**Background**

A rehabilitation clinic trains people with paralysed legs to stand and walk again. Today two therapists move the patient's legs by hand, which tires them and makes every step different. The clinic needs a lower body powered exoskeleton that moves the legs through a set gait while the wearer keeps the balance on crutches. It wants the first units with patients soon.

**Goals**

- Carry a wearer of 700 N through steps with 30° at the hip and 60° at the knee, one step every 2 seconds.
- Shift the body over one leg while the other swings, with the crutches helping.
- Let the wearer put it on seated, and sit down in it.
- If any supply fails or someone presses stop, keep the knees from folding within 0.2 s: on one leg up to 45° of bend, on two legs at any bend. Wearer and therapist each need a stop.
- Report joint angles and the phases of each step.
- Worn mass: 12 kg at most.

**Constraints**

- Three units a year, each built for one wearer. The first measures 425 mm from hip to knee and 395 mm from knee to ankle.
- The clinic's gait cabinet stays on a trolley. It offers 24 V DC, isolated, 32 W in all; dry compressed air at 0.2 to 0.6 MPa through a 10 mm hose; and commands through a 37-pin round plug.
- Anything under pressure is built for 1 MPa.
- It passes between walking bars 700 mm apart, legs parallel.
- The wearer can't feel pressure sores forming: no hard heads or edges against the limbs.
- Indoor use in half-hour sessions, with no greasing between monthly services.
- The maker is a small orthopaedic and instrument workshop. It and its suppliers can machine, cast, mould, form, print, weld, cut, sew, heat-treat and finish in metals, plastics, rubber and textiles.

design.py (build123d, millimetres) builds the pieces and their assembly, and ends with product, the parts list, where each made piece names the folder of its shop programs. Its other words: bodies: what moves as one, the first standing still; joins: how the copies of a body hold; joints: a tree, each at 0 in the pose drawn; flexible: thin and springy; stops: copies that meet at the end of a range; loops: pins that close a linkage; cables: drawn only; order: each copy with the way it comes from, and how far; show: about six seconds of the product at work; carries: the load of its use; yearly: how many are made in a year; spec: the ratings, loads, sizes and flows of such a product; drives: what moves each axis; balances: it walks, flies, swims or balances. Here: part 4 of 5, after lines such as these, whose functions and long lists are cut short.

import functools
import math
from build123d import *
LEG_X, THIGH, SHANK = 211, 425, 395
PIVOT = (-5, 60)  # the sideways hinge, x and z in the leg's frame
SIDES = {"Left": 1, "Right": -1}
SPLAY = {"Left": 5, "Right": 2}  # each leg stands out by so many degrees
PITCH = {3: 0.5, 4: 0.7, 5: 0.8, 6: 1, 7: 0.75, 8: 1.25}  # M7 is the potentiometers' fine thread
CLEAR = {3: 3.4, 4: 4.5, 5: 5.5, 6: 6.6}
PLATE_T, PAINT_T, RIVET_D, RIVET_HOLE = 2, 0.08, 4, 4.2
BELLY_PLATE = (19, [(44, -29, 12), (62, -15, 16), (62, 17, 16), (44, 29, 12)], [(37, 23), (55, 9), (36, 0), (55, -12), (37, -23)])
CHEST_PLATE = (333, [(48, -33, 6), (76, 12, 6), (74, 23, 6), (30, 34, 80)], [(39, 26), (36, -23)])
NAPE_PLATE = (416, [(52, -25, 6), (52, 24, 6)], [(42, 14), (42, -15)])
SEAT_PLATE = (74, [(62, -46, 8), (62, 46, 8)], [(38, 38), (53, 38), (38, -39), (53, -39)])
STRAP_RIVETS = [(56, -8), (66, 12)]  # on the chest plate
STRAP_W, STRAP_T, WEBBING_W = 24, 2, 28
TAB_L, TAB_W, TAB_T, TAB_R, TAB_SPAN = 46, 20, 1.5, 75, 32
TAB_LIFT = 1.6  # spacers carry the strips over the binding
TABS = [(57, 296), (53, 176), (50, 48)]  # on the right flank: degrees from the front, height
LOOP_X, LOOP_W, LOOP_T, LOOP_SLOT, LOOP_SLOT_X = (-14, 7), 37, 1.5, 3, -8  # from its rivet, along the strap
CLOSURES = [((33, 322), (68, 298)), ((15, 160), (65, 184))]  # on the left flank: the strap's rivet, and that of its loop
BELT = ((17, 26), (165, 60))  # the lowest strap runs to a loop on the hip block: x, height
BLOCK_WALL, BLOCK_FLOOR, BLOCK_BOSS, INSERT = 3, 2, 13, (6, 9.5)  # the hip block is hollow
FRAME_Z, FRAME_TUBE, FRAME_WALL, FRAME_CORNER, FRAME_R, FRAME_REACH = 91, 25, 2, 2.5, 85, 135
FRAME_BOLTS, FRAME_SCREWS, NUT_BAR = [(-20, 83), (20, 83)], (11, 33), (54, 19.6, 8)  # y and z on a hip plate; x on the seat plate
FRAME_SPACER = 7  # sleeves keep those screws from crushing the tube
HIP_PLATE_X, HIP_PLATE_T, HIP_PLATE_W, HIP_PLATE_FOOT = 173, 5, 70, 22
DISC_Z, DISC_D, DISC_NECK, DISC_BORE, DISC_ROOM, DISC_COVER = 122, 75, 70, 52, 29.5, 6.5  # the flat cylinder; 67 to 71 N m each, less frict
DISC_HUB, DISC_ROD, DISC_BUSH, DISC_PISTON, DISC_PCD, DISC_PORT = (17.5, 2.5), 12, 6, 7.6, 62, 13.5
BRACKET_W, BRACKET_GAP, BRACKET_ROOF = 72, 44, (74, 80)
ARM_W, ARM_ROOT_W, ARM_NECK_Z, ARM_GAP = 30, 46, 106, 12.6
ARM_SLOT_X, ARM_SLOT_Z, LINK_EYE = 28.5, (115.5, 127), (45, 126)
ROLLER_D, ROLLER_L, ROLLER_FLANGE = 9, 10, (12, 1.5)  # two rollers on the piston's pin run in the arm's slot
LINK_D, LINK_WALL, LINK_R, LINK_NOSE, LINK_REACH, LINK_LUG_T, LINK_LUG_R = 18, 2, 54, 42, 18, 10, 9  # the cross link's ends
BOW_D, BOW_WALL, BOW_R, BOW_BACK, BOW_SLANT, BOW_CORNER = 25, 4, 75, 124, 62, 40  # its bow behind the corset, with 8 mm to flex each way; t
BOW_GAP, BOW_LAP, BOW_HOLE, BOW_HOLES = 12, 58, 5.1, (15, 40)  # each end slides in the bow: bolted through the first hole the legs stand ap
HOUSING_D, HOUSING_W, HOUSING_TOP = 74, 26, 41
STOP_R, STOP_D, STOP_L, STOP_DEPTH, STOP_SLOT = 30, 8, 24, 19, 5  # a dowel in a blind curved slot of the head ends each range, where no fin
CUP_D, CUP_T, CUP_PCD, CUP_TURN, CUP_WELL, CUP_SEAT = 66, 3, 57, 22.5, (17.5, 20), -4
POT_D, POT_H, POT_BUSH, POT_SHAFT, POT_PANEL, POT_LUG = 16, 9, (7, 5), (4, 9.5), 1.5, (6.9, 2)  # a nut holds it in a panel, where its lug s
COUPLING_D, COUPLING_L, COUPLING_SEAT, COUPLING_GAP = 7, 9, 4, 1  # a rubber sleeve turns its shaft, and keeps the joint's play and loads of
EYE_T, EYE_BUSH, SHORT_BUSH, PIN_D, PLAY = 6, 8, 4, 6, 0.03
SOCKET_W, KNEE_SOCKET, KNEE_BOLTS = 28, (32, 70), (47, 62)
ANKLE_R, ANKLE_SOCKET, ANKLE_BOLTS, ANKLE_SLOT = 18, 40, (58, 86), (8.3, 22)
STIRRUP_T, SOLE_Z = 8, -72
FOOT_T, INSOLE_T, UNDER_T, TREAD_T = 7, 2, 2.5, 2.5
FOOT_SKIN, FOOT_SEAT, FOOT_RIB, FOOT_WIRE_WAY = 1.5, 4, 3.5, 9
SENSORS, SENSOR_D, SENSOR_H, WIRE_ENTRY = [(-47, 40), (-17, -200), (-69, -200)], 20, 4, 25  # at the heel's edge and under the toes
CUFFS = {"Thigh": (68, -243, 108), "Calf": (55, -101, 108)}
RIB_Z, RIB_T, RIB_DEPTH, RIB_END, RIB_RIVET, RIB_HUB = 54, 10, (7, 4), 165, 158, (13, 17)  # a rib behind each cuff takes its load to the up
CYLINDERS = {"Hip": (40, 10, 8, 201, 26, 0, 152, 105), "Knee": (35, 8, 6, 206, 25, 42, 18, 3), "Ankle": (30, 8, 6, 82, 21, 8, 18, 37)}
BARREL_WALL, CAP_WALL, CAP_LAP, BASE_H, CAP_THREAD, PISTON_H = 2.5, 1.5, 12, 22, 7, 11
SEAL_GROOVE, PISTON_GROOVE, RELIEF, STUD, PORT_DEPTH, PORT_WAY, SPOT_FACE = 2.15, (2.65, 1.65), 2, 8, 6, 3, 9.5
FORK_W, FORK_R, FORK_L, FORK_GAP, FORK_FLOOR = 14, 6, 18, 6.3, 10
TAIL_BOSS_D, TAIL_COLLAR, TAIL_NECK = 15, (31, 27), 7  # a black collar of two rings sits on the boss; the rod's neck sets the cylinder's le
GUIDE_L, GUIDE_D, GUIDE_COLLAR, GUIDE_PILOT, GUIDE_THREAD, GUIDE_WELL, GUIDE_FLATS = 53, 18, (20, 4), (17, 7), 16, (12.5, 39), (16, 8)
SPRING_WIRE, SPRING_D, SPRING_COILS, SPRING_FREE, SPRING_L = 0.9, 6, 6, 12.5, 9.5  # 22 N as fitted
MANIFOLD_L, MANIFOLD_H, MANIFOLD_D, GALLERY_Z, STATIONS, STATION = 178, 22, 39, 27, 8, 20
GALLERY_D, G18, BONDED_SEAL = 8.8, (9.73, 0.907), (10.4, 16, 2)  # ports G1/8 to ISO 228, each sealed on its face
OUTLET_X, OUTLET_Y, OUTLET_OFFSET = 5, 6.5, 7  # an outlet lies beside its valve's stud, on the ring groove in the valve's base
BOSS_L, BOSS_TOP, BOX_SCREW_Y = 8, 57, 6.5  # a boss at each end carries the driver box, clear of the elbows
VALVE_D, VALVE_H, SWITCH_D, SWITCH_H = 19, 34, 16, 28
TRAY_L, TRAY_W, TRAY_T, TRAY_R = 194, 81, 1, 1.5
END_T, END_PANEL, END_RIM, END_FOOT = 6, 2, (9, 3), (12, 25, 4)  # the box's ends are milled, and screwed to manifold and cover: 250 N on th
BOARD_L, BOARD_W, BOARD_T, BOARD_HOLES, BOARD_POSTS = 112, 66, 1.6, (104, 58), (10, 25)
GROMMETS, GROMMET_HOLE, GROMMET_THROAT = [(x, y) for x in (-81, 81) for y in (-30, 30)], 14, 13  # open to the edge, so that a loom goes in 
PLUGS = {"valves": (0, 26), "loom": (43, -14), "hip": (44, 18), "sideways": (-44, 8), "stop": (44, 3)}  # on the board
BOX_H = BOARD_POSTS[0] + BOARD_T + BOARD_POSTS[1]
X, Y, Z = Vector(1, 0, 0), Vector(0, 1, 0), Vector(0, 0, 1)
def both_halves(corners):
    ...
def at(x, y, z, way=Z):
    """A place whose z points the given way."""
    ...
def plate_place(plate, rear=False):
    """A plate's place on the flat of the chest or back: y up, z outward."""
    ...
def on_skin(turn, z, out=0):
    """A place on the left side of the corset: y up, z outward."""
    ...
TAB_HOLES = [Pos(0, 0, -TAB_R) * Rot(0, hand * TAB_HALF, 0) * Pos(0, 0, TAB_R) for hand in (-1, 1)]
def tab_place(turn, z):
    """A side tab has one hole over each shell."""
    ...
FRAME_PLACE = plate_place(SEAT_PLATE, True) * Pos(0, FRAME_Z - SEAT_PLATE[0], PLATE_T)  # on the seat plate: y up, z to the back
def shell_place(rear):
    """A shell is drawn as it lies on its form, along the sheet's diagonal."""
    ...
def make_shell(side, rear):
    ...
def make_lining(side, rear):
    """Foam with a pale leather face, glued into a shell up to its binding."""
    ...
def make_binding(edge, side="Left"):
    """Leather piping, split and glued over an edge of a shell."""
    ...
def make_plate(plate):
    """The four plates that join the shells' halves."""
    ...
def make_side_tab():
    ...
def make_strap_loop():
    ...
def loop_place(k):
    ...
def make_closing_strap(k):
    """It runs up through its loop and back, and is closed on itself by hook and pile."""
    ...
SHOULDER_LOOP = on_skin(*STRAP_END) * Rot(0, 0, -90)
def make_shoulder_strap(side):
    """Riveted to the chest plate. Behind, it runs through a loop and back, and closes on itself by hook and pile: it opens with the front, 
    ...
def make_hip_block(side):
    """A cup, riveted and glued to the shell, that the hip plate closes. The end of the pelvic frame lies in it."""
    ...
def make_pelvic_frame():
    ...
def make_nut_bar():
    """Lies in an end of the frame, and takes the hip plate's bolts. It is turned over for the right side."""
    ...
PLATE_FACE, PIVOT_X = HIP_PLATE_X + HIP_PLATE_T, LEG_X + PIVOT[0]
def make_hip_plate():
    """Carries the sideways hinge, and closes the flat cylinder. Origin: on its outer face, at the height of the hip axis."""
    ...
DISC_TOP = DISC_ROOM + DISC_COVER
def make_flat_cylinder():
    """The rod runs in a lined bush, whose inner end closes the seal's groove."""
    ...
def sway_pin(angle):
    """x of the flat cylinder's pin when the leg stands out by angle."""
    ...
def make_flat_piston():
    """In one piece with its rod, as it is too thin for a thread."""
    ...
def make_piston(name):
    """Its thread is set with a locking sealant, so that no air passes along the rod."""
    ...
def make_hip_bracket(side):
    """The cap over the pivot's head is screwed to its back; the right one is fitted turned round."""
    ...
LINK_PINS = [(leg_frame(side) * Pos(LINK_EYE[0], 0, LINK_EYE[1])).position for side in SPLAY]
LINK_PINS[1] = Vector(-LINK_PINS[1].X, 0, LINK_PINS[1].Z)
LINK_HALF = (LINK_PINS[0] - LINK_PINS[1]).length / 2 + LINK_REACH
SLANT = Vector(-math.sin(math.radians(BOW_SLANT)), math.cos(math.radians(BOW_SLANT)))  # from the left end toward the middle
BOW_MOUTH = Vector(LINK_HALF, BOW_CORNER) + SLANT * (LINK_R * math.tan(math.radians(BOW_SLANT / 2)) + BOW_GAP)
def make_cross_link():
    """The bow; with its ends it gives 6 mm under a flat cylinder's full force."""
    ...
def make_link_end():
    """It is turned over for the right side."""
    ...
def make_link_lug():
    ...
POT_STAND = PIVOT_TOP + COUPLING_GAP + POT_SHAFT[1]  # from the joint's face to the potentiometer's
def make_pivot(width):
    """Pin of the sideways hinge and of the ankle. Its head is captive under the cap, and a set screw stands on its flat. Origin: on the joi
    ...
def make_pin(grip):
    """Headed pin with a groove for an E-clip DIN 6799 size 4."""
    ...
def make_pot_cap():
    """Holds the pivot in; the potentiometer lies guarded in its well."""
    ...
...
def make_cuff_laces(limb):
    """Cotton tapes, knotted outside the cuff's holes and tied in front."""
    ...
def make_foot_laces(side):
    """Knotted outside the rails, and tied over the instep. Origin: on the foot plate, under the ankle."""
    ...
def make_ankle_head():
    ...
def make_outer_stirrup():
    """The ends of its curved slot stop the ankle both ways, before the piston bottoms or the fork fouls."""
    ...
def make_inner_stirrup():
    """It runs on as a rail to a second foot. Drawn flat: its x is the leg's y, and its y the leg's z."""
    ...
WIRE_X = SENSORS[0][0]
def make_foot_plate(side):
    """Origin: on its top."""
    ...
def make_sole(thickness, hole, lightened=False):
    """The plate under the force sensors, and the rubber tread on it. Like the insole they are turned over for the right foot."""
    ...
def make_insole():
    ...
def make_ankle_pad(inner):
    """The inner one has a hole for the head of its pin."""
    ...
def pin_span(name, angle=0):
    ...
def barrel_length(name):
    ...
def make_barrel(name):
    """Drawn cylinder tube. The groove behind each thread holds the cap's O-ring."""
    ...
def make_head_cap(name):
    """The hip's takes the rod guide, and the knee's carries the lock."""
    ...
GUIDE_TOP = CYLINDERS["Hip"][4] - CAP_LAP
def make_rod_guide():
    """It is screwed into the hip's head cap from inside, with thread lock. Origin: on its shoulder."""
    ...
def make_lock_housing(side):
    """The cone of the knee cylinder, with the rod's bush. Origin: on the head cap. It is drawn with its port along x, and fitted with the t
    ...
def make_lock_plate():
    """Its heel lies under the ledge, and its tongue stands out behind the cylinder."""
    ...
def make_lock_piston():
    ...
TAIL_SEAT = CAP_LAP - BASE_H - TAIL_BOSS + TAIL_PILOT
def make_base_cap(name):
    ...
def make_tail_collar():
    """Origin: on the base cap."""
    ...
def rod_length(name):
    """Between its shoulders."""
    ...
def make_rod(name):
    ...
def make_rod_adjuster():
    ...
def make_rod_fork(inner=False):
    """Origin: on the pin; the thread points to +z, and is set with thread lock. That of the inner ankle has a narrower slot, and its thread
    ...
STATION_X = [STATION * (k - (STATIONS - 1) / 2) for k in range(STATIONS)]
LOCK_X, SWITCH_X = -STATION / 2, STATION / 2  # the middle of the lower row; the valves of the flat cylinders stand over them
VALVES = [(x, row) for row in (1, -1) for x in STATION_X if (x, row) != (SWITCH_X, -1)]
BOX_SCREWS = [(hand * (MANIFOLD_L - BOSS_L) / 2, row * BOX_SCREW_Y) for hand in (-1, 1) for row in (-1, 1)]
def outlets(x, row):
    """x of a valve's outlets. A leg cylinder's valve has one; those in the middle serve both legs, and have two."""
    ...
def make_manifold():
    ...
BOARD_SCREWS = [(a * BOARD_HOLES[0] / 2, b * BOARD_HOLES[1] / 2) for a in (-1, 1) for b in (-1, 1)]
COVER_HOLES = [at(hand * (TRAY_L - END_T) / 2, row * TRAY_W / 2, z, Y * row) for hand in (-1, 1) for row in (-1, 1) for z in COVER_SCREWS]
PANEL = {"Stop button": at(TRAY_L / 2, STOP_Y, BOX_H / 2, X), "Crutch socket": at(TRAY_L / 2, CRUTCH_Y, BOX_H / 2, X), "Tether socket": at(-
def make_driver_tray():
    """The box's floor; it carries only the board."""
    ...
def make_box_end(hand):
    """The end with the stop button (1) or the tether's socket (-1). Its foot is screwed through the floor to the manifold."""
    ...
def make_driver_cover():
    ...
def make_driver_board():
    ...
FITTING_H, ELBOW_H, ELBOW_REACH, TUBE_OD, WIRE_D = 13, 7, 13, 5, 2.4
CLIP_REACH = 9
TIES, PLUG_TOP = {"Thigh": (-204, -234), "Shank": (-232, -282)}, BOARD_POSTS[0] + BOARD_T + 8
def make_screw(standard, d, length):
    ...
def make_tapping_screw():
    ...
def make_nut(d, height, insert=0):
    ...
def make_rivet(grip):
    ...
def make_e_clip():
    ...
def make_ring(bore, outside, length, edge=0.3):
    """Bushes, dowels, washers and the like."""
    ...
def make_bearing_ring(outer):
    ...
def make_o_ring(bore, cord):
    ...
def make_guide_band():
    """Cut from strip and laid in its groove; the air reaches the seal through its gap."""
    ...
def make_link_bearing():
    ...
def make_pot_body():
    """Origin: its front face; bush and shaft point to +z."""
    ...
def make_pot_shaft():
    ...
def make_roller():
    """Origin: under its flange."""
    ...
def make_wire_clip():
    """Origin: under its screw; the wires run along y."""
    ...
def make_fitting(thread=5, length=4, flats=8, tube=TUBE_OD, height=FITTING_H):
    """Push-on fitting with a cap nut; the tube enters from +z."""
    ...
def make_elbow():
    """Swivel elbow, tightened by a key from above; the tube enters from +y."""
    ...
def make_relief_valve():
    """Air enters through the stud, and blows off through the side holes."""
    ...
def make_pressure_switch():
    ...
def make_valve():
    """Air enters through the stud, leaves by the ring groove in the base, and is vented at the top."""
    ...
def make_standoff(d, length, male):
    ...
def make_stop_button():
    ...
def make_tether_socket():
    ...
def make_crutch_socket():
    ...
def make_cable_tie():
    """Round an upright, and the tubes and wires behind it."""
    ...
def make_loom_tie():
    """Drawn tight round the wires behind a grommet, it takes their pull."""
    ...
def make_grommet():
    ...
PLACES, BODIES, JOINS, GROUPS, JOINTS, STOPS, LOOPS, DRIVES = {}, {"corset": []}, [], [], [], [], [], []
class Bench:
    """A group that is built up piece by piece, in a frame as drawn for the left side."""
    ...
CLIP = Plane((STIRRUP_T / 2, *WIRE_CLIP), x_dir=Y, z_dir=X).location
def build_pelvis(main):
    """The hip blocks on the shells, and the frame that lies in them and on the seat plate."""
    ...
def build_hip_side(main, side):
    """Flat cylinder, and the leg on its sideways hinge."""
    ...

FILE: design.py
def outlet_place(x, row):
    """The elbow on an outlet points down; those of the flat cylinders point up."""
    return Pos(x, row * OUTLET_Y, MANIFOLD_D) * Rot(0, 0, 0 if row > 0 and abs(x) < STATION else 180)


def valve_place(x, row):
    return Plane((x, row * MANIFOLD_H / 2, GALLERY_Z), x_dir=-X * row, z_dir=Y * row).location


def build_valve_pack(main):
    pack = Bench("valve pack", FRAME_PLACE * Pos(0, 0, FRAME_TUBE))
    pack.put("Manifold")
    for hand, piece in ((-1, "Supply fitting"), (1, "Relief valve")):
        end = at(hand * MANIFOLD_L / 2, 0, GALLERY_Z, X * hand)
        pack.put("Bonded seal", end, travel=20)
        pack.put(piece, end * Pos(0, 0, BONDED_SEAL[2]), travel=20)
    for station, row in VALVES:
        for x in outlets(station, row):
            pack.put("Tube elbow", outlet_place(x, row), travel=15)
    for x, row in VALVES:
        pack.put("Normally closed valve", valve_place(x, row), travel=15)
    pack.put("Pressure switch", valve_place(SWITCH_X, -1), travel=15)
    box = pack.aside("driver box", Pos(0, 0, BOSS_TOP + TRAY_T))
    tray = box.put("Driver tray")
    for spot in BOARD_SCREWS:
        box.put("Board post", Pos(*spot), travel=50)
        box.put("Screw M3x6", at(*spot, -TRAY_T, -Z), travel=15)
    for x, y in GROMMETS:
        grommet = box.put("Grommet", Pos(x, y), Y * math.copysign(1, y), 25, snap=tray)
        box.put("Loom tie", Pos(x, y, 2), "tied", tie=grommet)
    pack.take(box, Z, 20)
    box.steps = pack.steps
    for piece in ("Stop panel", "Tether panel"):
        box.put(piece, travel=45)
    for spot in BOX_SCREWS:
        box.put("Box screw, thread lock", Pos(*spot, END_FOOT[2]), travel=45)
    for piece, place in PANEL.items():
        box.put(piece, place, travel=40)
        box.put(f"{piece} nut", place * Pos(0, 0, -END_PANEL) * Rot(180, 0, 0), travel=32)
    box.put("Driver board", Pos(0, 0, BOARD_POSTS[0]), travel=40)
    for spot in BOARD_SCREWS:
        box.put("Cover post", Pos(*spot, BOARD_POSTS[0] + BOARD_T), travel=15)
    box.put("Driver cover", travel=50)
    for place in [Pos(*spot, BOX_H) for spot in BOARD_SCREWS] + [place * Pos(0, 0, 0.1) for place in COVER_HOLES]:
        box.put("Screw M3x6", place * Pos(0, 0, TRAY_T), travel=15)
    main.take(pack, Y, 40)
    pack.steps = main.steps
    for x, _ in both_halves([(x, 0) for x in FRAME_SCREWS]):
        pack.put("Frame screw, thread lock", at(x, 0, -FRAME_TUBE - PLATE_T, -Z), travel=40)
    return pack, box


ROLLER_GRIP = ARM_W + 2 * (ROLLER_FLANGE[1] + 0.1)
MAIN = Bench("exoskeleton", Pos())
FLANKS = {side: Bench(side, Pos(), side) for side in SIDES}
FRONT = Bench("corset front", Pos())
for bench, rear in ((MAIN, True), (FRONT, False)):
    first, second = ((SEAT_PLATE, "Seat plate"), (NAPE_PLATE, "Nape plate")) if rear else ((BELLY_PLATE, "Belly plate"), (CHEST_PLATE, "Chest plate"))
    bench.put(first[1], plate_place(first[0], rear))
    for side, flank in FLANKS.items():
        flank.steps = bench.steps
        flank.put(f"{side} {'rear' if rear else 'front'} shell", shell_place(rear), -Y if rear else Y, 30, across="x")
    bench.put(second[1], plate_place(second[0], rear), travel=30)
    for plate, _ in (first, second):
        for spot in both_halves(plate[2]):
            bench.put("Plate rivet", plate_place(plate, rear) * Pos(*spot, PLATE_T), travel=15)
    for side, flank in FLANKS.items():
        for edge in ("rim", "back window") if rear else ("top", "bottom", "slot", "window"):
            flank.put(f"{side} {edge} binding", Pos(), Z if edge == "slot" else "opened", 15, across="x", glue=f"{side} {'rear' if rear else 'front'} shell-1")  # spread and pushed over the edge
for flank in FLANKS.values():
    flank.steps = MAIN.steps
build_pelvis(MAIN)
PACK, BOX = build_valve_pack(MAIN)
LEGS = {side: build_hip_side(MAIN, side) for side in SIDES}

LINK = Bench("cross link", Plane((LINK_PINS[0] + LINK_PINS[1]) / 2, x_dir=LINK_PINS[0] - LINK_PINS[1], z_dir=(LINK_PINS[0] - LINK_PINS[1]).cross(Y)).location, body="cross link")
LINK.put("Cross link")
for hand, turn in ((1, 0), (-1, 180)):
    end = LINK.aside(f"link end {turn // 180 + 1}", Rot(0, turn, 0))
    tube = end.put("Link end")
    lug = end.put("Link lug", Plane((LINK_HALF - LINK_REACH, 0, 0), x_dir=X, z_dir=Y).location, -Y, 60, weld=tube)  # TIG fillet
    end.put("Link bearing", at(LINK_HALF - LINK_REACH, 0, 0, Y), -Y, 20, press=lug)
    LINK.take(end, (-hand * SLANT.X, -SLANT.Y, 0), BOW_LAP + 10)
    hole = BOW_MOUTH + SLANT * BOW_HOLES[0]
    LINK.bolt("Socket bolt", "Nut M5", Pos(hand * hole.X, hole.Y, BOW_D / 2), BOW_D)
MAIN.take(LINK, Z, 40)
for side, (leg, _, _) in LEGS.items():
    leg.pin("Link pin", at(LINK_EYE[0], -ARM_W / 2, LINK_EYE[1], -Y), ARM_W)
LEGS["Left"][0].joint("cross link pin", "hinge", "left hip bracket", "cross link", (LINK_EYE[0], 0, LINK_EYE[1]), Y)
LOOPS.append({"between": ["cross link", "right hip bracket"], "at": LEGS["Right"][0].spot(LINK_EYE[0], 0, LINK_EYE[1]), "axis": list(Y)})

MAIN.take(FRONT, -Y, 120)
for side, flank in FLANKS.items():
    flank.put("Rivet spacer", SHOULDER_LOOP, travel=20)
    flank.put("Strap loop", SHOULDER_LOOP * Pos(0, 0, STRAP_T), travel=20)
    flank.put("Loop rivet", SHOULDER_LOOP * Pos(0, 0, STRAP_T + LOOP_T), travel=20)
    flank.put(f"{side} shoulder strap", Pos(), "threaded", across="x")
    for spot in STRAP_RIVETS:
        flank.put("Strap rivet", plate_place(CHEST_PLATE) * Pos(*spot, PLATE_T + STRAP_T), travel=15)
for tab in TABS:
    for hole in TAB_HOLES:
        FLANKS["Right"].put("Rivet spacer", tab_place(*tab) * hole * Pos(0, 0, TAB_LIFT - STRAP_T), travel=20)
    strip = FLANKS["Right"].put("Side tab", tab_place(*tab), travel=30)
    for hole in TAB_HOLES:
        FLANKS["Right"].put("Tab rivet", tab_place(*tab) * hole * Pos(0, 0, TAB_LIFT + TAB_T), travel=20, stake=strip)  # upset until it draws the strip down
for k, name in enumerate(("Chest strap", "Waist strap", "Hip strap")):
    MAIN.put("Rivet spacer", loop_place(k), travel=20)
    MAIN.put("Strap loop", loop_place(k) * Pos(0, 0, STRAP_T), travel=20)
    MAIN.put("Loop rivet" if k < len(CLOSURES) else "Loop screw", loop_place(k) * Pos(0, 0, STRAP_T + LOOP_T), travel=20)
    MAIN.put(name, Pos(), "threaded")
    MAIN.put("Webbing rivet", on_skin(*(CLOSURES + [BELT])[k][0], STRAP_T), travel=15)
for side, flank in FLANKS.items():
    for half in ("rear", "front"):
        flank.put(f"{side} {half} lining", Pos(), "opened", across="x", glue=f"{side} {half} shell-1")  # rolled up, and opened out on its glue


# ================================================================ tubes and wires
# The coils get the 24 V through the stop loop: the button on the box, the wearer's own on a crutch handle, which plugs into the crutch socket, and the pressure switch, in series.
# The computer reads the coils' rail (RUN), and after a stop gives no command until it is reset.
# Air: 0.6 MPa from the tether hose, latched in the supply fitting, through the gallery to all 15 valves. A valve with current fills its chamber, and without current vents it; the computer pulses them.
# No chamber is ever shut in: what the wearer's weight pushes back goes out by the valve's vent, or through the gallery to the relief valve.
# With a stop pressed, or current or air lost, every chamber is vented: the largest is down to a third in half a second, and empty in 1.5.
# Valves 1 to 8 (upper row): Q1 to Q8, plug J2. Valves 9 to 15 (lower row): Q9 to Q15, plug J3. Each draws 83 mA through its own plug-in twin lead; its command comes by the tether, plug J1.
# Each leg cylinder has an upper valve for its head end and a lower one for its base end. The upper middle pair feeds both flat cylinders, crosswise, so that they push the same way.
# The lower middle valve (12) holds both knee locks open. To sit down after a stop, the knee is straightened or unloaded, and the lock's tongues are pressed down.
# Knee and ankle potentiometers and three sole sensors of each leg: its loom, plugs J4 (left) and J5 (right); U2 and U3 buffer the sole sensors.
# Hip potentiometers: J6, J7. Sideways potentiometer: J8. Stop loop: J9.
CABLES, AIR, SLEEVING = [], "#ddd0a4 plastic", "black rubber"


def cable(d, finish, *stations):
    CABLES.append({"d": d, "finish": finish, "through": list(stations)})


def mouth(bench, place, way=1):
    """Where a tube leaves a fitting (way 1) or enters it (-1)."""
    return bench.on(place.position, Plane(place).z_dir * way)


def into_box(x, y, d, plug, *by):
    """From a grommet to a plug on the board."""
    return [BOX.on((x, y, -6), Z), BOX.on((x, y, 7), Z), *by, BOX.on((*plug, max(3 * d + 2, PLUG_TOP)), Vector(plug[0] - x, plug[1] - y))]


ROUND_RIB = Vector(11.5, 5)  # how far tubes and wires stand off where they pass a cuff's rib


def run_leg_tubes(side):
    (leg, _, cylinders), flank, out = LEGS[side], FLANKS[side], -SIDES[side]
    hip, thigh, shank = (f"{side.lower()} {part}" for part in ("hip bracket", "thigh", "shank"))
    for k, (name, end) in enumerate([(name, end) for name in CYLINDERS for end in ("head", "base")] + [("Knee", "lock")]):
        unit, row, lock = cylinders[name], 1 if end == "head" else -1, end == "lock"
        x = outlets(LOCK_X, row)[out > 0] if lock else outlets(out * STATION_X[-1 - k // 2], row)[0]
        start, port = outlet_place(x, row) * at(0, ELBOW_REACH, ELBOW_H, Y), unit.lock_port if lock else unit.ports[row > 0]
        lane, spread = Vector(9, 17) if lock else Vector(9 - 5.5 * (k // 2), 22.5 - 5.5 * (row > 0)), Vector(0, 5.5 * (k % 2), -5.5 * (k // 2))
        way = [mouth(PACK, start), PACK.on((x, -34, start.position.Z), -Y), PACK.on((out * (88 - 13 * (k // 2)), -58 - 5.5 * (k // 2), start.position.Z + 3 * row), (out, -0.6, 0)),
               flank.on(Vector(140, 150, 8) + spread, (1, -0.6, -0.1)), leg.on(Vector(44, 24, 14) + spread, (0.45, -0.75, -0.5), hip)]
        if (name, end) == ("Hip", "head"):
            cable(TUBE_OD, AIR, *way, unit.on(port.position + Vector(20, 14, 22), (-1, -1, 0)), mouth(unit, port, -1))
            continue
        way += [leg.on(lane + Vector(58, 0, -85), (-0.1, 0, -1), thigh)] + [leg.on(lane + Vector(0, 0, z), -Z, thigh) for z in TIES["Thigh"][:1 if name == "Hip" else 2]]
        if name != "Hip":
            way += [leg.on(lane + ROUND_RIB + Z * (CUFFS["Thigh"][1] - RIB_Z), (0.15, 0, -1), thigh), leg.on(lane + Vector(46, 6, 20 - THIGH), (0.15, 0, -1), thigh)]
        if lock:
            way.append(unit.on(port.position + Vector(16, 16, 26), (-0.5, -0.5, -1)))
        elif (name, end) in (("Hip", "base"), ("Knee", "head")):
            way.append(unit.on(port.position + Vector(20, 18, 8), (0, -9, -4)))
        else:
            way.append(leg.on(lane + Vector(42, 14, -THIGH - 60), (-0.2, 0, -1), shank))
            way += [leg.on(lane + ROUND_RIB + Z * (CUFFS["Calf"][1] - RIB_Z - THIGH), (-0.1, 0, -1), shank)] + [leg.on(lane + Vector(0, 0, z - THIGH), -Z, shank) for z in TIES["Shank"] * (name == "Ankle")]
            way.append(leg.on(Vector(28, 12 - 6 * (row > 0), -THIGH + (-328 if name == "Ankle" else -200)), (0.15, -0.55, -1), shank))
        cable(TUBE_OD, AIR, *way, mouth(unit, port, -1))


def run_sideways_tubes():
    for valve in (1, -1):
        for side, hand in (("Right", 1), ("Left", -1)):
            start, flank = outlet_place(outlets(valve * STATION / 2, 1)[hand > 0], 1) * at(0, ELBOW_REACH, ELBOW_H, Y), FLANKS[side]
            x, near = PLATE_FACE + DISC_TOP + ELBOW_H if valve == hand else HIP_PLATE_X - ELBOW_H, valve * hand
            top = DISC_Z + DISC_PORT + ELBOW_REACH
            cable(TUBE_OD, AIR, mouth(PACK, start), PACK.on((hand * 56, 58 - 3 * near, start.position.Z + 3 * hand), (hand, 0.5, -0.3)),
                  flank.on((135, 112 - 3 * near, 166 - 3 * near), (0.6, -0.8, 0.1)), flank.on((x, 24, top + 24), -Y), flank.on((x, 0, top), -Z))


def run_leg_wires(side):
    (leg, foot, _), flank, out = LEGS[side], FLANKS[side], -SIDES[side]
    hip, thigh, shank = (f"{side.lower()} {part}" for part in ("hip bracket", "thigh", "shank"))
    x, y = out * GROMMETS[-1][0], GROMMETS[-1][1]
    split = leg.on((72, 22, 30), (-0.3, -0.5, -0.8), hip)
    cable(7, SLEEVING, *backward(into_box(x, -y, 7, (out * PLUGS["loom"][0], PLUGS["loom"][1]))), BOX.on((x + out * 22, -y, -30), (out, 0, -0.5)), flank.on((205, 100, 66), (0.8, -0.6, 0)), split)
    ends = {"#b03a48 plastic": None, "#d8b520 plastic": None, "white plastic": SENSORS[0], "#d8c040 plastic": SENSORS[1], "#3d8a58 plastic": SENSORS[2]}
    for k, (colour, sensor) in enumerate(ends.items()):
        lane = Vector(-7, 13 + 2.6 * k)
        way = [split, leg.on((41, 6 + 2.6 * k, 0), (-0.4, 0, -0.9), hip), leg.on((31, 14 + 2.6 * k, -70), (-0.15, 0.1, -1), thigh)]
        way += [leg.on(lane + Vector(0, 0, z), -Z, thigh) for z in TIES["Thigh"]] + [leg.on(lane + ROUND_RIB + Z * (CUFFS["Thigh"][1] - RIB_Z), -Z, thigh)]
        if k == 0:
            cable(WIRE_D, colour, *way, leg.on((-9, 20, 62 - THIGH), (-0.4, 0, -1), thigh), leg.on((-28, 12, 18 - THIGH), (0, -0.5, -0.85), thigh), leg.on((CUP_SEAT - POT_H - 2.5, 0, 4 - THIGH), X, thigh))
            continue
        way += [leg.on((39, 8 + 2.6 * k, 30 - THIGH), (0.1, 0, -1), thigh), leg.on((32, 24 + 2.6 * k, -THIGH - 55), (-0.3, 0.1, -1), shank)]
        way += [leg.on(lane + ROUND_RIB + Z * (CUFFS["Calf"][1] - RIB_Z - THIGH), (-0.2, 0, -1), shank)] + [leg.on(lane + Vector(0, 0, z - THIGH), -Z, shank) for z in TIES["Shank"]]
        ankle = -THIGH - SHANK
        if not sensor:
            cable(WIRE_D, colour, *way, leg.on((14, 28, ankle + 75), (0.5, 0, -1), shank), leg.on((46, 10, ankle + 16), (0, -0.5, -0.85), shank), leg.on((HALF + POT_STAND + POT_H + 2.5, 0, ankle + 4), -X, shank))
            continue
        # A loop behind the ankle leaves 30 mm more than its range takes; the clip keeps the pull off the sensors.
        level, beside = SOLE_Z - FOOT_SEAT - WIRE_D / 2 - 0.3, 2.6 * (k - 3)
        clip = (CLIP * Pos(CLIP_REACH, 0, 4) * Rot(0, 120 * k, 0) * Pos(1.5, 0, 0)).position
        way += [leg.on((2.6 * k - 4, 32, ankle + 66), (0.1, 0.7, -1), shank), leg.on((12 + beside, 66, ankle + 8), -Z, shank), foot.on(clip + Z * 5, -Z), foot.on(clip - Z * 5, -Z),
                foot.on((19, WIRE_ENTRY + beside - 1, level + 8), -Z), foot.on((8, WIRE_ENTRY + beside, level), -X)]
        if sensor[1] > 0:
            cable(WIRE_D, colour, *way, foot.on((WIRE_X + 14, WIRE_ENTRY + beside, level), -X), foot.on((sensor[0], sensor[1] - SENSOR_D / 2, level), Y))
            continue
        toward = X if sensor[0] > WIRE_X else -X
        way += [foot.on((WIRE_X + 9, WIRE_ENTRY + beside, level), -X)] + [foot.on((WIRE_X + 1.3 * toward.X, along, level), -Y) for along in (WIRE_ENTRY - 9, sensor[1] + 9)]
        cable(WIRE_D, colour, *way, foot.on(Vector(*sensor, level) - toward * SENSOR_D / 2, toward))
    cable(3, SLEEVING, leg.on((CUP_SEAT - POT_H - 2.5, 0, 4), -X, hip), leg.on((-29, 14, 4), Y, hip), flank.on((174, 80, 20), (-0.1, 1, 0.4)), flank.on((140, 145, 85), (-0.5, 0.3, 0.8)),
          BOX.on((x + out * 14, y + 3, -19), (-out, 0, 0.4)), *into_box(x + out * 3, y + 2, 3, (out * PLUGS["hip"][0], PLUGS["hip"][1])))


def backward(stations):
    return [[body, spot, [-v for v in way]] for body, spot, way in reversed(stations)]

def run_pack_wires():
    for row in (1, -1):
        bank = [x for x, other in VALVES if other == row]
        for k, x in enumerate(bank):
            hand, socket, off = 1 if x > 0 else -1, valve_place(x, row) * Pos(0, 5.6, VALVE_H + 1), k - (len(bank) - 1) / 2
            hole, step = Vector(hand * GROMMETS[-1][0], row * GROMMETS[-1][1]), math.radians(40 * k)
            hole += Vector(hand * math.sin(step), row * abs(math.cos(step))) * 4.2
            past_post = BOX.on((hand * BOARD_HOLES[0] / 2, row * (BOARD_HOLES[1] / 2 - 6), PLUG_TOP + 4 + 2 * abs(off)), -X * hand)
            cable(1.6, "#a8322a plastic", mouth(PACK, socket), PACK.on(socket.position + Vector(hand * 6, row * 5, 7), (hand, 0, 0.6)),
                  *into_box(hole.X, hole.Y, 1.6, (5 * off, row * PLUGS["valves"][1]), past_post))
    leg, x, y = LEGS["Left"][0], -GROMMETS[-1][0], GROMMETS[-1][1]
    cable(3, SLEEVING, leg.on((PIVOT[0], BRACKET_W / 2 + POT_STAND + POT_H + 2.5, PIVOT[1] + 4), Y, "left hip bracket"), FLANKS["Left"].on((170, 125, 78), (-0.7, 0.6, 0.3)),
          BOX.on((x - 14, y - 3, -19), (1, 0, 0.4)), *into_box(x, y - 3, 3, PLUGS["sideways"]))
    button, socket = (PANEL[piece] * Pos(0, 0, -depth) for piece, depth in (("Stop button", 30), ("Crutch socket", 12)))
    switch = [valve_place(SWITCH_X, -1) * Pos(hand * 2, 0, SWITCH_H) for hand in (-1, 1)]
    to_switch = [[BOX.on((-x - 4.2, -y + k, 7), -Z), BOX.on((-x - 4.2, -y + k, -6), -Z), PACK.on((40, -56 - 2 * k, GALLERY_Z + 8), (-1, 0, -0.3)), mouth(PACK, switch[k], -1)] for k in (0, 1)]
    for way in ([BOX.on((*PLUGS["stop"], PLUG_TOP), X), mouth(BOX, button * Pos(2, 0, 0))], [mouth(BOX, button * Pos(-2, 0, 0), -1), mouth(BOX, socket * Pos(-2, 0, 0))],
                [mouth(BOX, socket * Pos(2, 0, 0), -1), BOX.on((58, -16, 20), -Y), *to_switch[0]], [BOX.on((*PLUGS["stop"], PLUG_TOP), (0.5, -1, 0)), *to_switch[1]]):
        cable(1.6, "#a8322a plastic", *way)
    cable(7, "#8d9092 plastic", BOX.on((18 - TRAY_L / 2, 0, BOX_H / 2), X), BOX.on((-20, 0, PLUG_TOP + 3), X))


for side in SIDES:
    run_leg_tubes(side)
    run_leg_wires(side)
run_sideways_tubes()
run_pack_wires()


def thread(male, d, start, end, pitch=None):
    return {"male": male, "d": d, "pitch": pitch or PITCH[d], "from": [0, 0, start], "to": [0, 0, end]}


def barrel_threads(name):
    d, length = CYLINDERS[name][0] + 2 * BARREL_WALL - 1, barrel_length(name)
    return [thread(True, d, 0, CAP_THREAD, 1), thread(True, d, length, length - CAP_THREAD, 1)]


def cap_threads(name, head):
    way, low = -1 if head else 1, CAP_LAP - BASE_H
    tail = [thread(False, GUIDE_THREAD, GUIDE_PILOT[1] + 1, GUIDE_TOP, 1)] * (name == "Hip") if head else [thread(False, 6, TAIL_SEAT, TAIL_SEAT + STUD + 2)] if name == "Hip" else [thread(True, 6, low - RELIEF, low - STUD)]
    return [thread(False, CYLINDERS[name][0] + 2 * BARREL_WALL - 1, way * RELIEF, way * (CAP_THREAD - 0.5), 1), *tail]


def rod_threads(name):
    d, length = 6 if name == "Tail" else CYLINDERS[name][2], rod_length(name)
    return [thread(True, d, -RELIEF, -STUD - TAIL_NECK if name == "Tail" else 1 - PISTON_H), thread(True, 6, length + RELIEF, length + (12 if name == "Hip" else STUD))]


def stride(lead, lean):
    """Half a gait cycle: the leading leg swings through and lands, while the body leans over the other. Angles are those of hip, knee and ankle.
    For patients the standing knee has to stay under 6 degrees until the other foot is down, or the cabinet drops the locks; here it doesn't yet."""
    steps = []
    for sway, *legs in ((lean, (30, 58, 28), (2, 4, 22)), (lean / 3, (24, 4, 22), (-9, 8, 30))):
        move = {"left sideways stroke": round(sway_pin(SPLAY["Left"] + sway) - sway_pin(SPLAY["Left"]), 1)}
        for side, angles in zip((lead, "right" if lead == "left" else "left"), legs):
            move |= {f"{side} {name.lower()} stroke": round(pin_span(name, angle) - pin_span(name), 1) for name, angle in zip(CYLINDERS, angles)}
        steps.append({"move": move, "seconds": 0.75})
    return steps


def copies(name, piece):
    return [place * piece for place in PLACES[name]]


if __name__ == "__main__":
    assembly = Compound(children=[
        *copies("Left front shell", make_shell("Left", False)),  # Left front shell
        *copies("Left rear shell", make_shell("Left", True)),  # Left rear shell
        *copies("Left top binding", make_binding("top", "Left")),  # Left top binding
        *copies("Left bottom binding", make_binding("bottom", "Left")),  # Left bottom binding
        *copies("Left slot binding", make_binding("slot", "Left")),  # Left slot binding
        *copies("Left window binding", make_binding("window", "Left")),  # Left window binding
        *copies("Left rim binding", make_binding("rim", "Left")),  # Left rim binding
        *copies("Left back window binding", make_binding("back window", "Left")),  # Left back window binding
        *copies("Left shoulder strap", make_shoulder_strap("Left")),  # Left shoulder strap
        *copies("Left hip block", make_hip_block("Left")),  # Left hip block
        *copies("Left front lining", make_lining("Left", False)),  # Left front lining
        *copies("Left rear lining", make_lining("Left", True)),  # Left rear lining
        *copies("Left foot plate", make_foot_plate("Left")),  # Left foot plate
        *copies("Left hip bracket", make_hip_bracket("Left")),  # Left hip bracket
        *copies("Left hip housing", make_hip_housing("Left")),  # Left hip housing
        *copies("Left knee housing", make_knee_housing("Left")),  # Left knee housing
        *copies("Left lock housing", make_lock_housing("Left")),  # Left lock housing
        *copies("Left foot laces", make_foot_laces("Left")),  # Left foot laces
        *copies("Right front shell", make_shell("Right", False)),  # Right front shell
        *copies("Right rear shell", make_shell("Right", True)),  # Right rear shell
        *copies("Right top binding", make_binding("top", "Right")),  # Right top binding
        *copies("Right bottom binding", make_binding("bottom", "Right")),  # Right bottom binding
        *copies("Right slot binding", make_binding("slot", "Right")),  # Right slot binding
        *copies("Right window binding", make_binding("window", "Right")),  # Right window binding
        *copies("Right rim binding", make_binding("rim", "Right")),  # Right rim binding
        *copies("Right back window binding", make_binding("back window", "Right")),  # Right back window binding
        *copies("Right shoulder strap", make_shoulder_strap("Right")),  # Right shoulder strap
        *copies("Right hip block", make_hip_block("Right")),  # Right hip block
        *copies("Right front lining", make_lining("Right", False)),  # Right front lining
        *copies("Right rear lining", make_lining("Right", True)),  # Right rear lining
        *copies("Right foot plate", make_foot_plate("Right")),  # Right foot plate
        *copies("Right hip bracket", make_hip_bracket("Right")),  # Right hip bracket
        *copies("Right hip housing", make_hip_housing("Right")),  # Right hip housing
        *copies("Right knee housing", make_knee_housing("Right")),  # Right knee housing
        *copies("Right lock housing", make_lock_housing("Right")),  # Right lock housing
        *copies("Right foot laces", make_foot_laces("Right")),  # Right foot laces
        *copies("Belly plate", make_plate(BELLY_PLATE)),  # Belly plate
        *copies("Chest plate", make_plate(CHEST_PLATE)),  # Chest plate
        *copies("Nape plate", make_plate(NAPE_PLATE)),  # Nape plate
        *copies("Seat plate", make_plate(SEAT_PLATE)),  # Seat plate
        *copies("Side tab", make_side_tab()),  # Side tab
        *copies("Strap loop", make_strap_loop()),  # Strap loop
        *copies("Rivet spacer", make_ring(RIVET_HOLE, 8, STRAP_T)),  # Rivet spacer
        *copies("Chest strap", make_closing_strap(0)),  # Chest strap
        *copies("Waist strap", make_closing_strap(1)),  # Waist strap
        *copies("Hip strap", make_closing_strap(2)),  # Hip strap
        *copies("Pelvic frame", make_pelvic_frame()),  # Pelvic frame
        *copies("Nut bar", make_nut_bar()),  # Nut bar
        *copies("Frame spacer", make_ring(CLEAR[4], FRAME_SPACER, FRAME_TUBE - FRAME_WALL)),  # Frame spacer
        *copies("Hip plate", make_hip_plate()),  # Hip plate
        *copies("Flat cylinder", make_flat_cylinder()),  # Flat cylinder
        *copies("Flat piston", make_flat_piston()),  # Flat piston
        *copies("Cross link", make_cross_link()),  # Cross link
        *copies("Link end", make_link_end()),  # Link end
        *copies("Link lug", make_link_lug()),  # Link lug
        *copies("Sideways pivot", make_pivot(BRACKET_W)),  # Sideways pivot
        *copies("Ankle pivot", make_pivot(HOUSING_W)),  # Ankle pivot
        *copies("Fork pin", make_pin(FORK_W)),  # Fork pin
        *copies("Link pin", make_pin(ARM_W)),  # Link pin
        *copies("Roller pin", make_pin(ROLLER_GRIP)),  # Roller pin
        *copies("Potentiometer cap", make_pot_cap()),  # Potentiometer cap
        *copies("Joint head", make_joint_head()),  # Joint head
        *copies("Axle", make_axle()),  # Axle
        *copies("Bearing spacer", make_bearing_spacer(False)),  # Bearing spacer
        *copies("Outer bearing spacer", make_bearing_spacer(True)),  # Outer bearing spacer
        *copies("Bearing cup", make_bearing_cup()),  # Bearing cup
        *copies("Joint cap", make_joint_cap()),  # Joint cap
        *copies("Thigh sleeve", make_sleeve(True)),  # Thigh sleeve
        *copies("Shank sleeve", make_sleeve(False)),  # Shank sleeve
        *copies("Thigh upright", make_upright("Thigh")),  # Thigh upright
        *copies("Shank upright", make_upright("Calf")),  # Shank upright
        *copies("Thigh cuff", make_cuff("Thigh")),  # Thigh cuff
        *copies("Thigh laces", make_cuff_laces("Thigh")),  # Thigh laces
        *copies("Calf cuff", make_cuff("Calf")),  # Calf cuff
        *copies("Calf laces", make_cuff_laces("Calf")),  # Calf laces
        *copies("Inner thigh bar", make_inner_bar("Thigh")),  # Inner thigh bar
        *copies("Inner shank bar", make_inner_bar("Calf")),  # Inner shank bar
        *copies("Thigh cuff rib", make_cuff_rib("Thigh")),  # Thigh cuff rib
        *copies("Calf cuff rib", make_cuff_rib("Calf")),  # Calf cuff rib
        *copies("Thigh cuff pad", make_cuff_pad("Thigh")),  # Thigh cuff pad
        *copies("Calf cuff pad", make_cuff_pad("Calf")),  # Calf cuff pad
        *copies("Thigh back pad", make_back_pad("Thigh")),  # Thigh back pad
        *copies("Calf back pad", make_back_pad("Calf")),  # Calf back pad
        *copies("Knee bolt pad", make_bolt_pad(KNEE_BOLTS)),  # Knee bolt pad
        *copies("Ankle bolt pad", make_bolt_pad(ANKLE_BOLTS)),  # Ankle bolt pad
        *copies("Inner sleeve", make_inner_sleeve()),  # Inner sleeve
        *copies("Inner rod", make_inner_rod()),  # Inner rod
        *copies("Inner ankle fork", make_rod_fork(True)),  # Inner ankle fork
        *copies("Hinge cheek", make_hinge_cheek()),  # Hinge cheek
        *copies("Ankle head", make_ankle_head()),  # Ankle head
        *copies("Outer stirrup", make_outer_stirrup()),  # Outer stirrup
        *copies("Inner stirrup", make_inner_stirrup()),  # Inner stirrup
        *copies("Sole plate", make_sole(UNDER_T, CLEAR[3], True)),  # Sole plate
        *copies("Tread", make_sole(TREAD_T, 10)),  # Tread
        *copies("Insole", make_insole()),  # Insole
        *copies("Ankle pad", make_ankle_pad(False)),  # Ankle pad
        *copies("Inner ankle pad", make_ankle_pad(True)),  # Inner ankle pad
        *copies("Hip barrel", make_barrel("Hip")),  # Hip barrel
        *copies("Hip head cap", make_head_cap("Hip")),  # Hip head cap
        *copies("Hip base cap", make_base_cap("Hip")),  # Hip base cap
        *copies("Hip piston", make_piston("Hip")),  # Hip piston
        *copies("Hip piston rod", make_rod("Hip")),  # Hip piston rod
        *copies("Hip rod guide", make_rod_guide()),  # Hip rod guide
        *copies("Guide O-ring", make_o_ring(14.5, 1.5)),  # Guide O-ring
        *copies("Hip cap O-ring", make_o_ring(42.5, 1.5)),  # Hip cap O-ring
        *copies("Hip piston seal", make_o_ring(36.5, 2)),  # Hip piston seal
        *copies("Knee barrel", make_barrel("Knee")),  # Knee barrel
        *copies("Knee head cap", make_head_cap("Knee")),  # Knee head cap
        *copies("Knee base cap", make_base_cap("Knee")),  # Knee base cap
        *copies("Knee piston", make_piston("Knee")),  # Knee piston
        *copies("Knee piston rod", make_rod("Knee")),  # Knee piston rod
        *copies("Knee cap O-ring", make_o_ring(37.5, 1.5)),  # Knee cap O-ring
        *copies("Knee piston seal", make_o_ring(31.5, 2)),  # Knee piston seal
        *copies("Lock plate", make_lock_plate()),  # Lock plate
        *copies("Lock piston", make_lock_piston()),  # Lock piston
        *copies("Lock piston seal", make_o_ring(9, 1.5)),  # Lock piston seal
        *copies("Lock spring", make_ring(SPRING_D - 2 * SPRING_WIRE, SPRING_D, SPRING_L, 0.05)),  # Lock spring
        *copies("Ankle barrel", make_barrel("Ankle")),  # Ankle barrel
        *copies("Ankle head cap", make_head_cap("Ankle")),  # Ankle head cap
        *copies("Ankle base cap", make_base_cap("Ankle")),  # Ankle base cap
        *copies("Ankle piston", make_piston("Ankle")),  # Ankle piston
        *copies("Ankle piston rod", make_rod("Ankle")),  # Ankle piston rod
        *copies("Ankle cap O-ring", make_o_ring(32.5, 1.5)),  # Ankle cap O-ring
        *copies("Ankle piston seal", make_o_ring(26.5, 2)),  # Ankle piston seal
        *copies("Tail rod", make_rod("Tail")),  # Tail rod
        *copies("Tail collar", make_tail_collar()),  # Tail collar
        *copies("Rod adjuster", make_rod_adjuster()),  # Rod adjuster
        *copies("Rod fork", make_rod_fork()),  # Rod fork
        *copies("Manifold", make_manifold()),  # Manifold
        *copies("Driver tray", make_driver_tray()),  # Driver tray
        *copies("Stop panel", make_box_end(1)),  # Stop panel
        *copies("Tether panel", make_box_end(-1)),  # Tether panel
        *copies("Driver cover", make_driver_cover()),  # Driver cover
        *copies("Driver board", make_driver_board()),  # Driver board
        *copies("Flat piston seal", make_o_ring(48.5, 2)),  # Flat piston seal
        *copies("Guide band", make_guide_band()),  # Guide band
        *copies("Flat cylinder O-ring", make_o_ring(53, 1.5)),  # Flat cylinder O-ring
        *copies("Rod O-ring 8", make_o_ring(8, 1.5)),  # Rod O-ring 8
        *copies("Rod O-ring 10", make_o_ring(10, 1.5)),  # Rod O-ring 10
        *copies("Rod O-ring 12", make_o_ring(12, 1.5)),  # Rod O-ring 12
        *copies("Eye bush", make_ring(6.03, 8, 6)),  # Eye bush
        *copies("Short bush", make_ring(6.03, 8, SHORT_BUSH)),  # Short bush
        *copies("Link bearing", make_link_bearing()),  # Link bearing
        *copies("Bush 12x6", make_ring(12.03, 14, DISC_BUSH)),  # Bush 12x6
        *copies("Roller", make_roller()),  # Roller
        *copies("Bush 8x8", make_ring(8.03, 10, 8)),  # Bush 8x8
        *copies("Bush 10x8", make_ring(10.03, 12, 8)),  # Bush 10x8
        *copies("Bush 10x12", make_ring(10.03, 12, 12)),  # Bush 10x12
        *copies("Bearing outer ring", make_bearing_ring(True)),  # Bearing outer ring
        *copies("Bearing inner ring", make_bearing_ring(False)),  # Bearing inner ring
        *copies("Stop dowel", make_ring(0, STOP_D, STOP_L, 0.6)),  # Stop dowel
        *copies("Potentiometer", make_pot_body()),  # Potentiometer
        *copies("Potentiometer shaft", make_pot_shaft()),  # Potentiometer shaft
        *copies("Potentiometer nut", make_nut(7, 2)),  # Potentiometer nut
        *copies("Sensor coupling", make_ring(POT_SHAFT[0] - 0.2, COUPLING_D, COUPLING_L)),  # Sensor coupling
        *copies("Force sensor", make_ring(3.2, SENSOR_D, SENSOR_H)),  # Force sensor
        *copies("Tube fitting", make_fitting()),  # Tube fitting
        *copies("Tube elbow", make_elbow()),  # Tube elbow
        *copies("Supply fitting", make_fitting(G18[0], 8, 16, 10, 22)),  # Supply fitting
        *copies("Relief valve", make_relief_valve()),  # Relief valve
        *copies("Bonded seal", make_ring(*BONDED_SEAL, 0.2)),  # Bonded seal
        *copies("Normally closed valve", make_valve()),  # Normally closed valve
        *copies("Pressure switch", make_pressure_switch()),  # Pressure switch
        *copies("Board post", make_standoff(3, BOARD_POSTS[0], 0)),  # Board post
        *copies("Cover post", make_standoff(3, BOARD_POSTS[1], 6)),  # Cover post
        *copies("Stop button", make_stop_button()),  # Stop button
        *copies("Stop button nut", make_ring(16, 20, 4)),  # Stop button nut
        *copies("Tether socket", make_tether_socket()),  # Tether socket
        *copies("Tether socket nut", make_ring(22, 27, 3)),  # Tether socket nut
        *copies("Crutch socket", make_crutch_socket()),  # Crutch socket
        *copies("Crutch socket nut", make_nut(12, 2)),  # Crutch socket nut
        *copies("Wire clip", make_wire_clip()),  # Wire clip
        *copies("Cable tie", make_cable_tie()),  # Cable tie
        *copies("Loom tie", make_loom_tie()),  # Loom tie
        *copies("Grommet", make_grommet()),  # Grommet
        *copies("Axle screw, thread lock", make_screw("ISO4762", 4, 20)),  # Axle screw, thread lock
        *copies("Joint cap screw, thread lock", make_screw("ISO7380", 4, 16)),  # Joint cap screw, thread lock
        *copies("Cap screw M3, thread lock", make_screw("ISO10642", 3, 10)),  # Cap screw M3, thread lock
        *copies("Flat cylinder screw, thread lock", make_screw("ISO10642", 3, 40)),  # Flat cylinder screw, thread lock
        *copies("Head bolt, thread lock", make_screw("ISO10642", 5, 35)),  # Head bolt, thread lock
        *copies("Socket bolt", make_screw("ISO7380", 5, 35)),  # Socket bolt
        *copies("Housing bolt, thread lock", make_screw("ISO4762", 6, 45)),  # Housing bolt, thread lock
        *copies("Frame bolt, thread lock", make_screw("ISO7380", 6, 16)),  # Frame bolt, thread lock
        *copies("Frame screw, thread lock", make_screw("ISO7380", 4, 35)),  # Frame screw, thread lock
        *copies("Lock screw, thread lock", make_screw("ISO4762", 3, 30)),  # Lock screw, thread lock
        *copies("Box screw, thread lock", make_screw("ISO10642", 4, 12)),  # Box screw, thread lock
        *copies("Block screw, thread lock", make_screw("ISO7380", 5, 14)),  # Block screw, thread lock
        *copies("Block insert", make_ring(5, *INSERT, 0.2)),  # Block insert
        *copies("Rib screw, thread lock", make_screw("ISO7380", 5, 30)),  # Rib screw, thread lock
        *copies("Socket screw, thread lock", make_screw("ISO7380", 4, 5)),  # Socket screw, thread lock
        *copies("Inner lock screw, thread lock", make_screw("ISO7380", 3, 14)),  # Inner lock screw, thread lock
        *copies("Screw M4x10, thread lock", make_screw("ISO7380", 4, 10)),  # Screw M4x10, thread lock
        *copies("Cuff screw", make_screw("ISO7380", 4, 30)),  # Cuff screw
        *copies("Stirrup screw, thread lock", make_screw("ISO10642", 4, 16)),  # Stirrup screw, thread lock
        *copies("Inner stirrup screw, thread lock", make_screw("ISO7380", 3, 12)),  # Inner stirrup screw, thread lock
        *copies("Sensor screw, thread lock", make_screw("ISO7380", 3, 10)),  # Sensor screw, thread lock
        *copies("Screw M3x6", make_screw("ISO7380", 3, 6)),  # Screw M3x6
        *copies("Set screw, thread lock", make_screw("ISO4026", 4, 5)),  # Set screw, thread lock
        *copies("Loop screw", make_tapping_screw()),  # Loop screw
        *copies("Nut M4", make_nut(4, 3.2, 5)),  # Nut M4
        *copies("Nut M5", make_nut(5, 4.7, 6.2)),  # Nut M5
        *copies("Lock nut", make_nut(6, 3)),  # Lock nut
        *copies("E-clip", make_e_clip()),  # E-clip
        *copies("Plate rivet", make_rivet(5.1)),  # Plate rivet
        *copies("Strap rivet", make_rivet(7.7)),  # Strap rivet
        *copies("Webbing rivet", make_rivet(5.3)),  # Webbing rivet
        *copies("Loop rivet", make_rivet(6.55)),  # Loop rivet
        *copies("Bar rivet", make_rivet(6.25)),  # Bar rivet
        *copies("Rib rivet", make_rivet(4.8)),  # Rib rivet
        *copies("Tab rivet", make_rivet(6.8)),  # Tab rivet
        *copies("Hinge rivet", make_rivet(14)),  # Hinge rivet
    ])

AL_6061, AL_7075, AL_5052, STAINLESS = "aluminium 6061-T6", "aluminium 7075-T6", "aluminium 5052-H32", "stainless steel 303"
ALUMINIUM, CREAM, BINDING, TAN, BLACK, BROWN = "aluminium", "#e8d29a plastic", "#ece5d8 leather", "#cfa566 paint", "#222222 paint", "#6b4a34 paint"
LEATHER, COTTON, PADDING, HARD_ANODISED = "#9a6238 leather", "#d6b678 fabric", "#a9a59b fabric", "#6e665c aluminium"

product = {
    "name": "Belgrade pneumatic walking exoskeleton",
    "yearly": 3,
    "balances": True,  # it walks, but it is the wearer who keeps the balance, on crutches
    "pieces": {
        "Left front shell": {"folder": "left_front_shell", "material": "ABS", "finish": CREAM},
        "Left rear shell": {"folder": "left_rear_shell", "material": "ABS", "finish": CREAM},
        "Left top binding": {"bought": "leather edge piping 9 mm, by the metre", "material": "leather", "finish": BINDING},
        "Left bottom binding": {"bought": "leather edge piping 9 mm, by the metre", "material": "leather", "finish": BINDING},
        "Left slot binding": {"bought": "leather edge piping 9 mm, by the metre", "material": "leather", "finish": BINDING},
        "Left window binding": {"bought": "leather edge piping 9 mm, by the metre", "material": "leather", "finish": BINDING},
        "Left rim binding": {"bought": "leather edge piping 9 mm, by the metre", "material": "leather", "finish": BINDING},
        "Left back window binding": {"bought": "leather edge piping 9 mm, by the metre", "material": "leather", "finish": BINDING},
        "Left shoulder strap": {"bought": "hook-and-pile webbing 24 x 2, by the metre", "material": "fabric", "finish": BINDING},
        "Left hip block": {"folder": "left_hip_block", "material": "PA12", "finish": TAN},
        "Left front lining": {"bought": "leather-faced orthotic foam 5 mm, cut from sheet", "material": "foam", "finish": BINDING},
        "Left rear lining": {"bought": "leather-faced orthotic foam 5 mm, cut from sheet", "material": "foam", "finish": BINDING},
        "Left foot plate": {"folder": "left_foot_plate", "material": AL_7075, "finish": BROWN},
        "Left hip bracket": {"folder": "left_hip_bracket", "material": AL_7075, "finish": BLACK},
        "Left hip housing": {"folder": "left_hip_housing", "material": AL_6061, "finish": ALUMINIUM},
        "Left knee housing": {"folder": "left_knee_housing", "material": AL_6061, "finish": ALUMINIUM},
        "Left lock housing": {"folder": "left_lock_housing", "material": AL_7075, "finish": ALUMINIUM},
        "Left foot laces": {"bought": "cotton tape 12 mm, by the metre", "material": "fabric", "finish": COTTON, "grams": 10},
        "Right front shell": {"folder": "right_front_shell", "material": "ABS", "finish": CREAM},
        "Right rear shell": {"folder": "right_rear_shell", "material": "ABS", "finish": CREAM},
        "Right top binding": {"bought": "leather edge piping 9 mm, by the metre", "material": "leather", "finish": BINDING},
        "Right bottom binding": {"bought": "leather edge piping 9 mm, by the metre", "material": "leather", "finish": BINDING},
        "Right slot binding": {"bought": "leather edge piping 9 mm, by the metre", "material": "leather", "finish": BINDING},
        "Right window binding": {"bought": "leather edge piping 9 mm, by the metre", "material": "leather", "finish": BINDING},
        "Right rim binding": {"bought": "leather edge piping 9 mm, by the metre", "material": "leather", "finish": BINDING},
        "Right back window binding": {"bought": "leather edge piping 9 mm, by the metre", "material": "leather", "finish": BINDING},
        "Right shoulder strap": {"bought": "hook-and-pile webbing 24 x 2, by the metre", "material": "fabric", "finish": BINDING},
        "Right hip block": {"folder": "right_hip_block", "material": "PA12", "finish": TAN},
        "Right front lining": {"bought": "leather-faced orthotic foam 5 mm, cut from sheet", "material": "foam", "finish": BINDING},
        "Right rear lining": {"bought": "leather-faced orthotic foam 5 mm, cut from sheet", "material": "foam", "finish": BINDING},
        "Right foot plate": {"folder": "right_foot_plate", "material": AL_7075, "finish": BROWN},
        "Right hip bracket": {"folder": "right_hip_bracket", "material": AL_7075, "finish": BLACK},
        "Right hip housing": {"folder": "right_hip_housing", "material": AL_6061, "finish": ALUMINIUM},
        "Right knee housing": {"folder": "right_knee_housing", "material": AL_6061, "finish": ALUMINIUM},
        "Right lock housing": {"folder": "right_lock_housing", "material": AL_7075, "finish": ALUMINIUM},
        "Right foot laces": {"bought": "cotton tape 12 mm, by the metre", "material": "fabric", "finish": COTTON, "grams": 10},
        "Belly plate": {"folder": "belly_plate", "material": AL_5052, "finish": "#8d9092 paint"},
        "Chest plate": {"folder": "chest_plate", "material": AL_5052, "finish": "#e9e7e0 paint"},
        "Nape plate": {"folder": "nape_plate", "material": AL_5052, "finish": "#e9e7e0 paint"},
        "Seat plate": {"folder": "seat_plate", "material": AL_5052, "finish": "#e9e7e0 paint"},
        "Side tab": {"folder": "side_tab", "material": "PP", "finish": "#e9e7e0 plastic"},
        "Strap loop": {"folder": "strap_loop", "material": AL_5052, "finish": "#e9e7e0 paint"},
        "Rivet spacer": {"bought": "aluminium spacer 4.2 x 8 x 2", "material": AL_6061, "finish": ALUMINIUM},
        "Chest strap": {"bought": "hook-and-pile webbing 28 x 2, by the metre", "material": "fabric", "finish": "#c9994f fabric"},
        "Waist strap": {"bought": "hook-and-pile webbing 28 x 2, by the metre", "material": "fabric", "finish": "#c9994f fabric"},
        "Hip strap": {"bought": "hook-and-pile webbing 28 x 2, by the metre", "material": "fabric", "finish": "#c9994f fabric"},
        "Pelvic frame": {"folder": "pelvic_frame", "material": AL_6061, "finish": ALUMINIUM},
        "Nut bar": {"folder": "nut_bar", "material": AL_7075, "finish": ALUMINIUM},
        "Frame spacer": {"bought": "aluminium spacer 4.5 x 7 x 23", "material": AL_6061, "finish": ALUMINIUM},
        "Hip plate": {"folder": "hip_plate", "material": AL_7075, "finish": ALUMINIUM},
        "Flat cylinder": {"folder": "flat_cylinder", "material": AL_6061, "finish": ALUMINIUM},
        "Flat piston": {"folder": "flat_piston", "material": AL_7075, "finish": ALUMINIUM},
        "Cross link": {"folder": "cross_link", "material": AL_6061, "finish": BLACK},
        "Link end": {"folder": "link_end", "material": "structural steel S355", "finish": BLACK},
        "Link lug": {"folder": "link_lug", "material": "structural steel S355", "finish": BLACK},
        "Sideways pivot": {"folder": "sideways_pivot", "material": STAINLESS, "finish": "stainless steel"},
        "Ankle pivot": {"folder": "ankle_pivot", "material": STAINLESS, "finish": "stainless steel"},
        "Fork pin": {"folder": "fork_pin", "material": STAINLESS, "finish": "stainless steel"},
        "Link pin": {"folder": "link_pin", "material": STAINLESS, "finish": "stainless steel"},
        "Roller pin": {"folder": "roller_pin", "material": STAINLESS, "finish": "stainless steel"},
        "Potentiometer cap": {"folder": "potentiometer_cap", "material": AL_6061, "finish": ALUMINIUM},
        "Joint head": {"folder": "joint_head", "material": AL_7075, "finish": ALUMINIUM},
        "Axle": {"folder": "axle", "material": AL_7075, "finish": ALUMINIUM},
        "Bearing spacer": {"folder": "bearing_spacer", "material": AL_6061, "finish": ALUMINIUM},
        "Outer bearing spacer": {"folder": "outer_bearing_spacer", "material": AL_6061, "finish": ALUMINIUM},
        "Bearing cup": {"folder": "bearing_cup", "material": AL_6061, "finish": ALUMINIUM},
        "Joint cap": {"folder": "joint_cap", "material": AL_6061, "finish": ALUMINIUM},
        "Thigh sleeve": {"folder": "thigh_sleeve", "material": AL_6061, "finish": "#3a3632 paint"},
        "Shank sleeve": {"folder": "shank_sleeve", "material": AL_6061, "finish": ALUMINIUM},
        "Thigh upright": {"folder": "thigh_upright", "material": "alloy steel 42CrMo4", "finish": BROWN},
        "Shank upright": {"folder": "shank_upright", "material": "alloy steel 42CrMo4", "finish": BROWN},
        "Thigh cuff": {"folder": "thigh_cuff", "material": AL_5052, "finish": ALUMINIUM},
        "Thigh laces": {"bought": "cotton tape 10 mm, by the metre", "material": "fabric", "finish": COTTON, "grams": 12},
        "Calf cuff": {"folder": "calf_cuff", "material": AL_5052, "finish": ALUMINIUM},
        "Calf laces": {"bought": "cotton tape 10 mm, by the metre", "material": "fabric", "finish": COTTON, "grams": 12},
        "Inner thigh bar": {"folder": "inner_thigh_bar", "material": AL_5052, "finish": ALUMINIUM},
        "Inner shank bar": {"folder": "inner_shank_bar", "material": AL_5052, "finish": ALUMINIUM},
        "Thigh cuff rib": {"folder": "thigh_cuff_rib", "material": AL_7075, "finish": ALUMINIUM},

        "Calf cuff rib": {"folder": "calf_cuff_rib", "material": AL_7075, "finish": ALUMINIUM},
        "Thigh cuff pad": {"folder": "thigh_cuff_pad", "material": "foam", "finish": PADDING},
        "Calf cuff pad": {"folder": "calf_cuff_pad", "material": "foam", "finish": PADDING},
        "Thigh back pad": {"folder": "thigh_back_pad", "material": "foam", "finish": PADDING},
        "Calf back pad": {"folder": "calf_back_pad", "material": "foam", "finish": PADDING},
        "Knee bolt pad": {"folder": "knee_bolt_pad", "material": "foam", "finish": PADDING},
        "Ankle bolt pad": {"folder": "ankle_bolt_pad", "material": "foam", "finish": PADDING},
        "Inner sleeve": {"folder": "inner_sleeve", "material": AL_6061, "finish": ALUMINIUM},
        "Inner rod": {"folder": "inner_rod", "material": AL_7075, "finish": BROWN, "threads": [thread(True, 6, 1, 1 - STUD)]},
        "Inner ankle fork": {"folder": "inner_ankle_fork", "material": AL_7075, "finish": ALUMINIUM},
        "Hinge cheek": {"folder": "hinge_cheek", "material": AL_7075, "finish": ALUMINIUM},
        "Ankle head": {"folder": "ankle_head", "material": AL_6061, "finish": ALUMINIUM},
        "Outer stirrup": {"folder": "outer_stirrup", "material": AL_7075, "finish": BROWN},
        "Inner stirrup": {"folder": "inner_stirrup", "material": AL_5052, "finish": BROWN},
        "Sole plate": {"folder": "sole_plate", "material": AL_7075, "finish": ALUMINIUM},
        "Tread": {"folder": "tread", "material": "rubber", "finish": "black rubber"},
        "Insole": {"folder": "insole", "material": "leather", "finish": LEATHER},
        "Ankle pad": {"folder": "ankle_pad", "material": "leather", "finish": LEATHER},
        "Inner ankle pad": {"folder": "inner_ankle_pad", "material": "leather", "finish": LEATHER},
        "Hip barrel": {"folder": "hip_barrel", "material": AL_6061, "finish": ALUMINIUM, "threads": barrel_threads("Hip")},
        "Hip head cap": {"folder": "hip_head_cap", "material": AL_6061, "finish": ALUMINIUM, "threads": cap_threads("Hip", True)},
        "Hip base cap": {"folder": "hip_base_cap", "material": AL_6061, "finish": ALUMINIUM, "threads": cap_threads("Hip", False)},
        "Hip piston": {"folder": "hip_piston", "material": AL_7075, "finish": ALUMINIUM, "threads": [thread(False, 8, 0, PISTON_H)]},
        "Hip piston rod": {"folder": "hip_piston_rod", "material": AL_7075, "finish": HARD_ANODISED, "threads": rod_threads("Hip")},
        "Hip rod guide": {"folder": "hip_rod_guide", "material": AL_7075, "finish": ALUMINIUM, "threads": [thread(True, GUIDE_THREAD, GUIDE_PILOT[1] + RELIEF, GUIDE_TOP, 1)]},
        "Guide O-ring": {"bought": "ORING 14.5x1.5", "material": "rubber NBR"},
        "Hip cap O-ring": {"bought": "ORING 42.5x1.5", "material": "rubber NBR"},
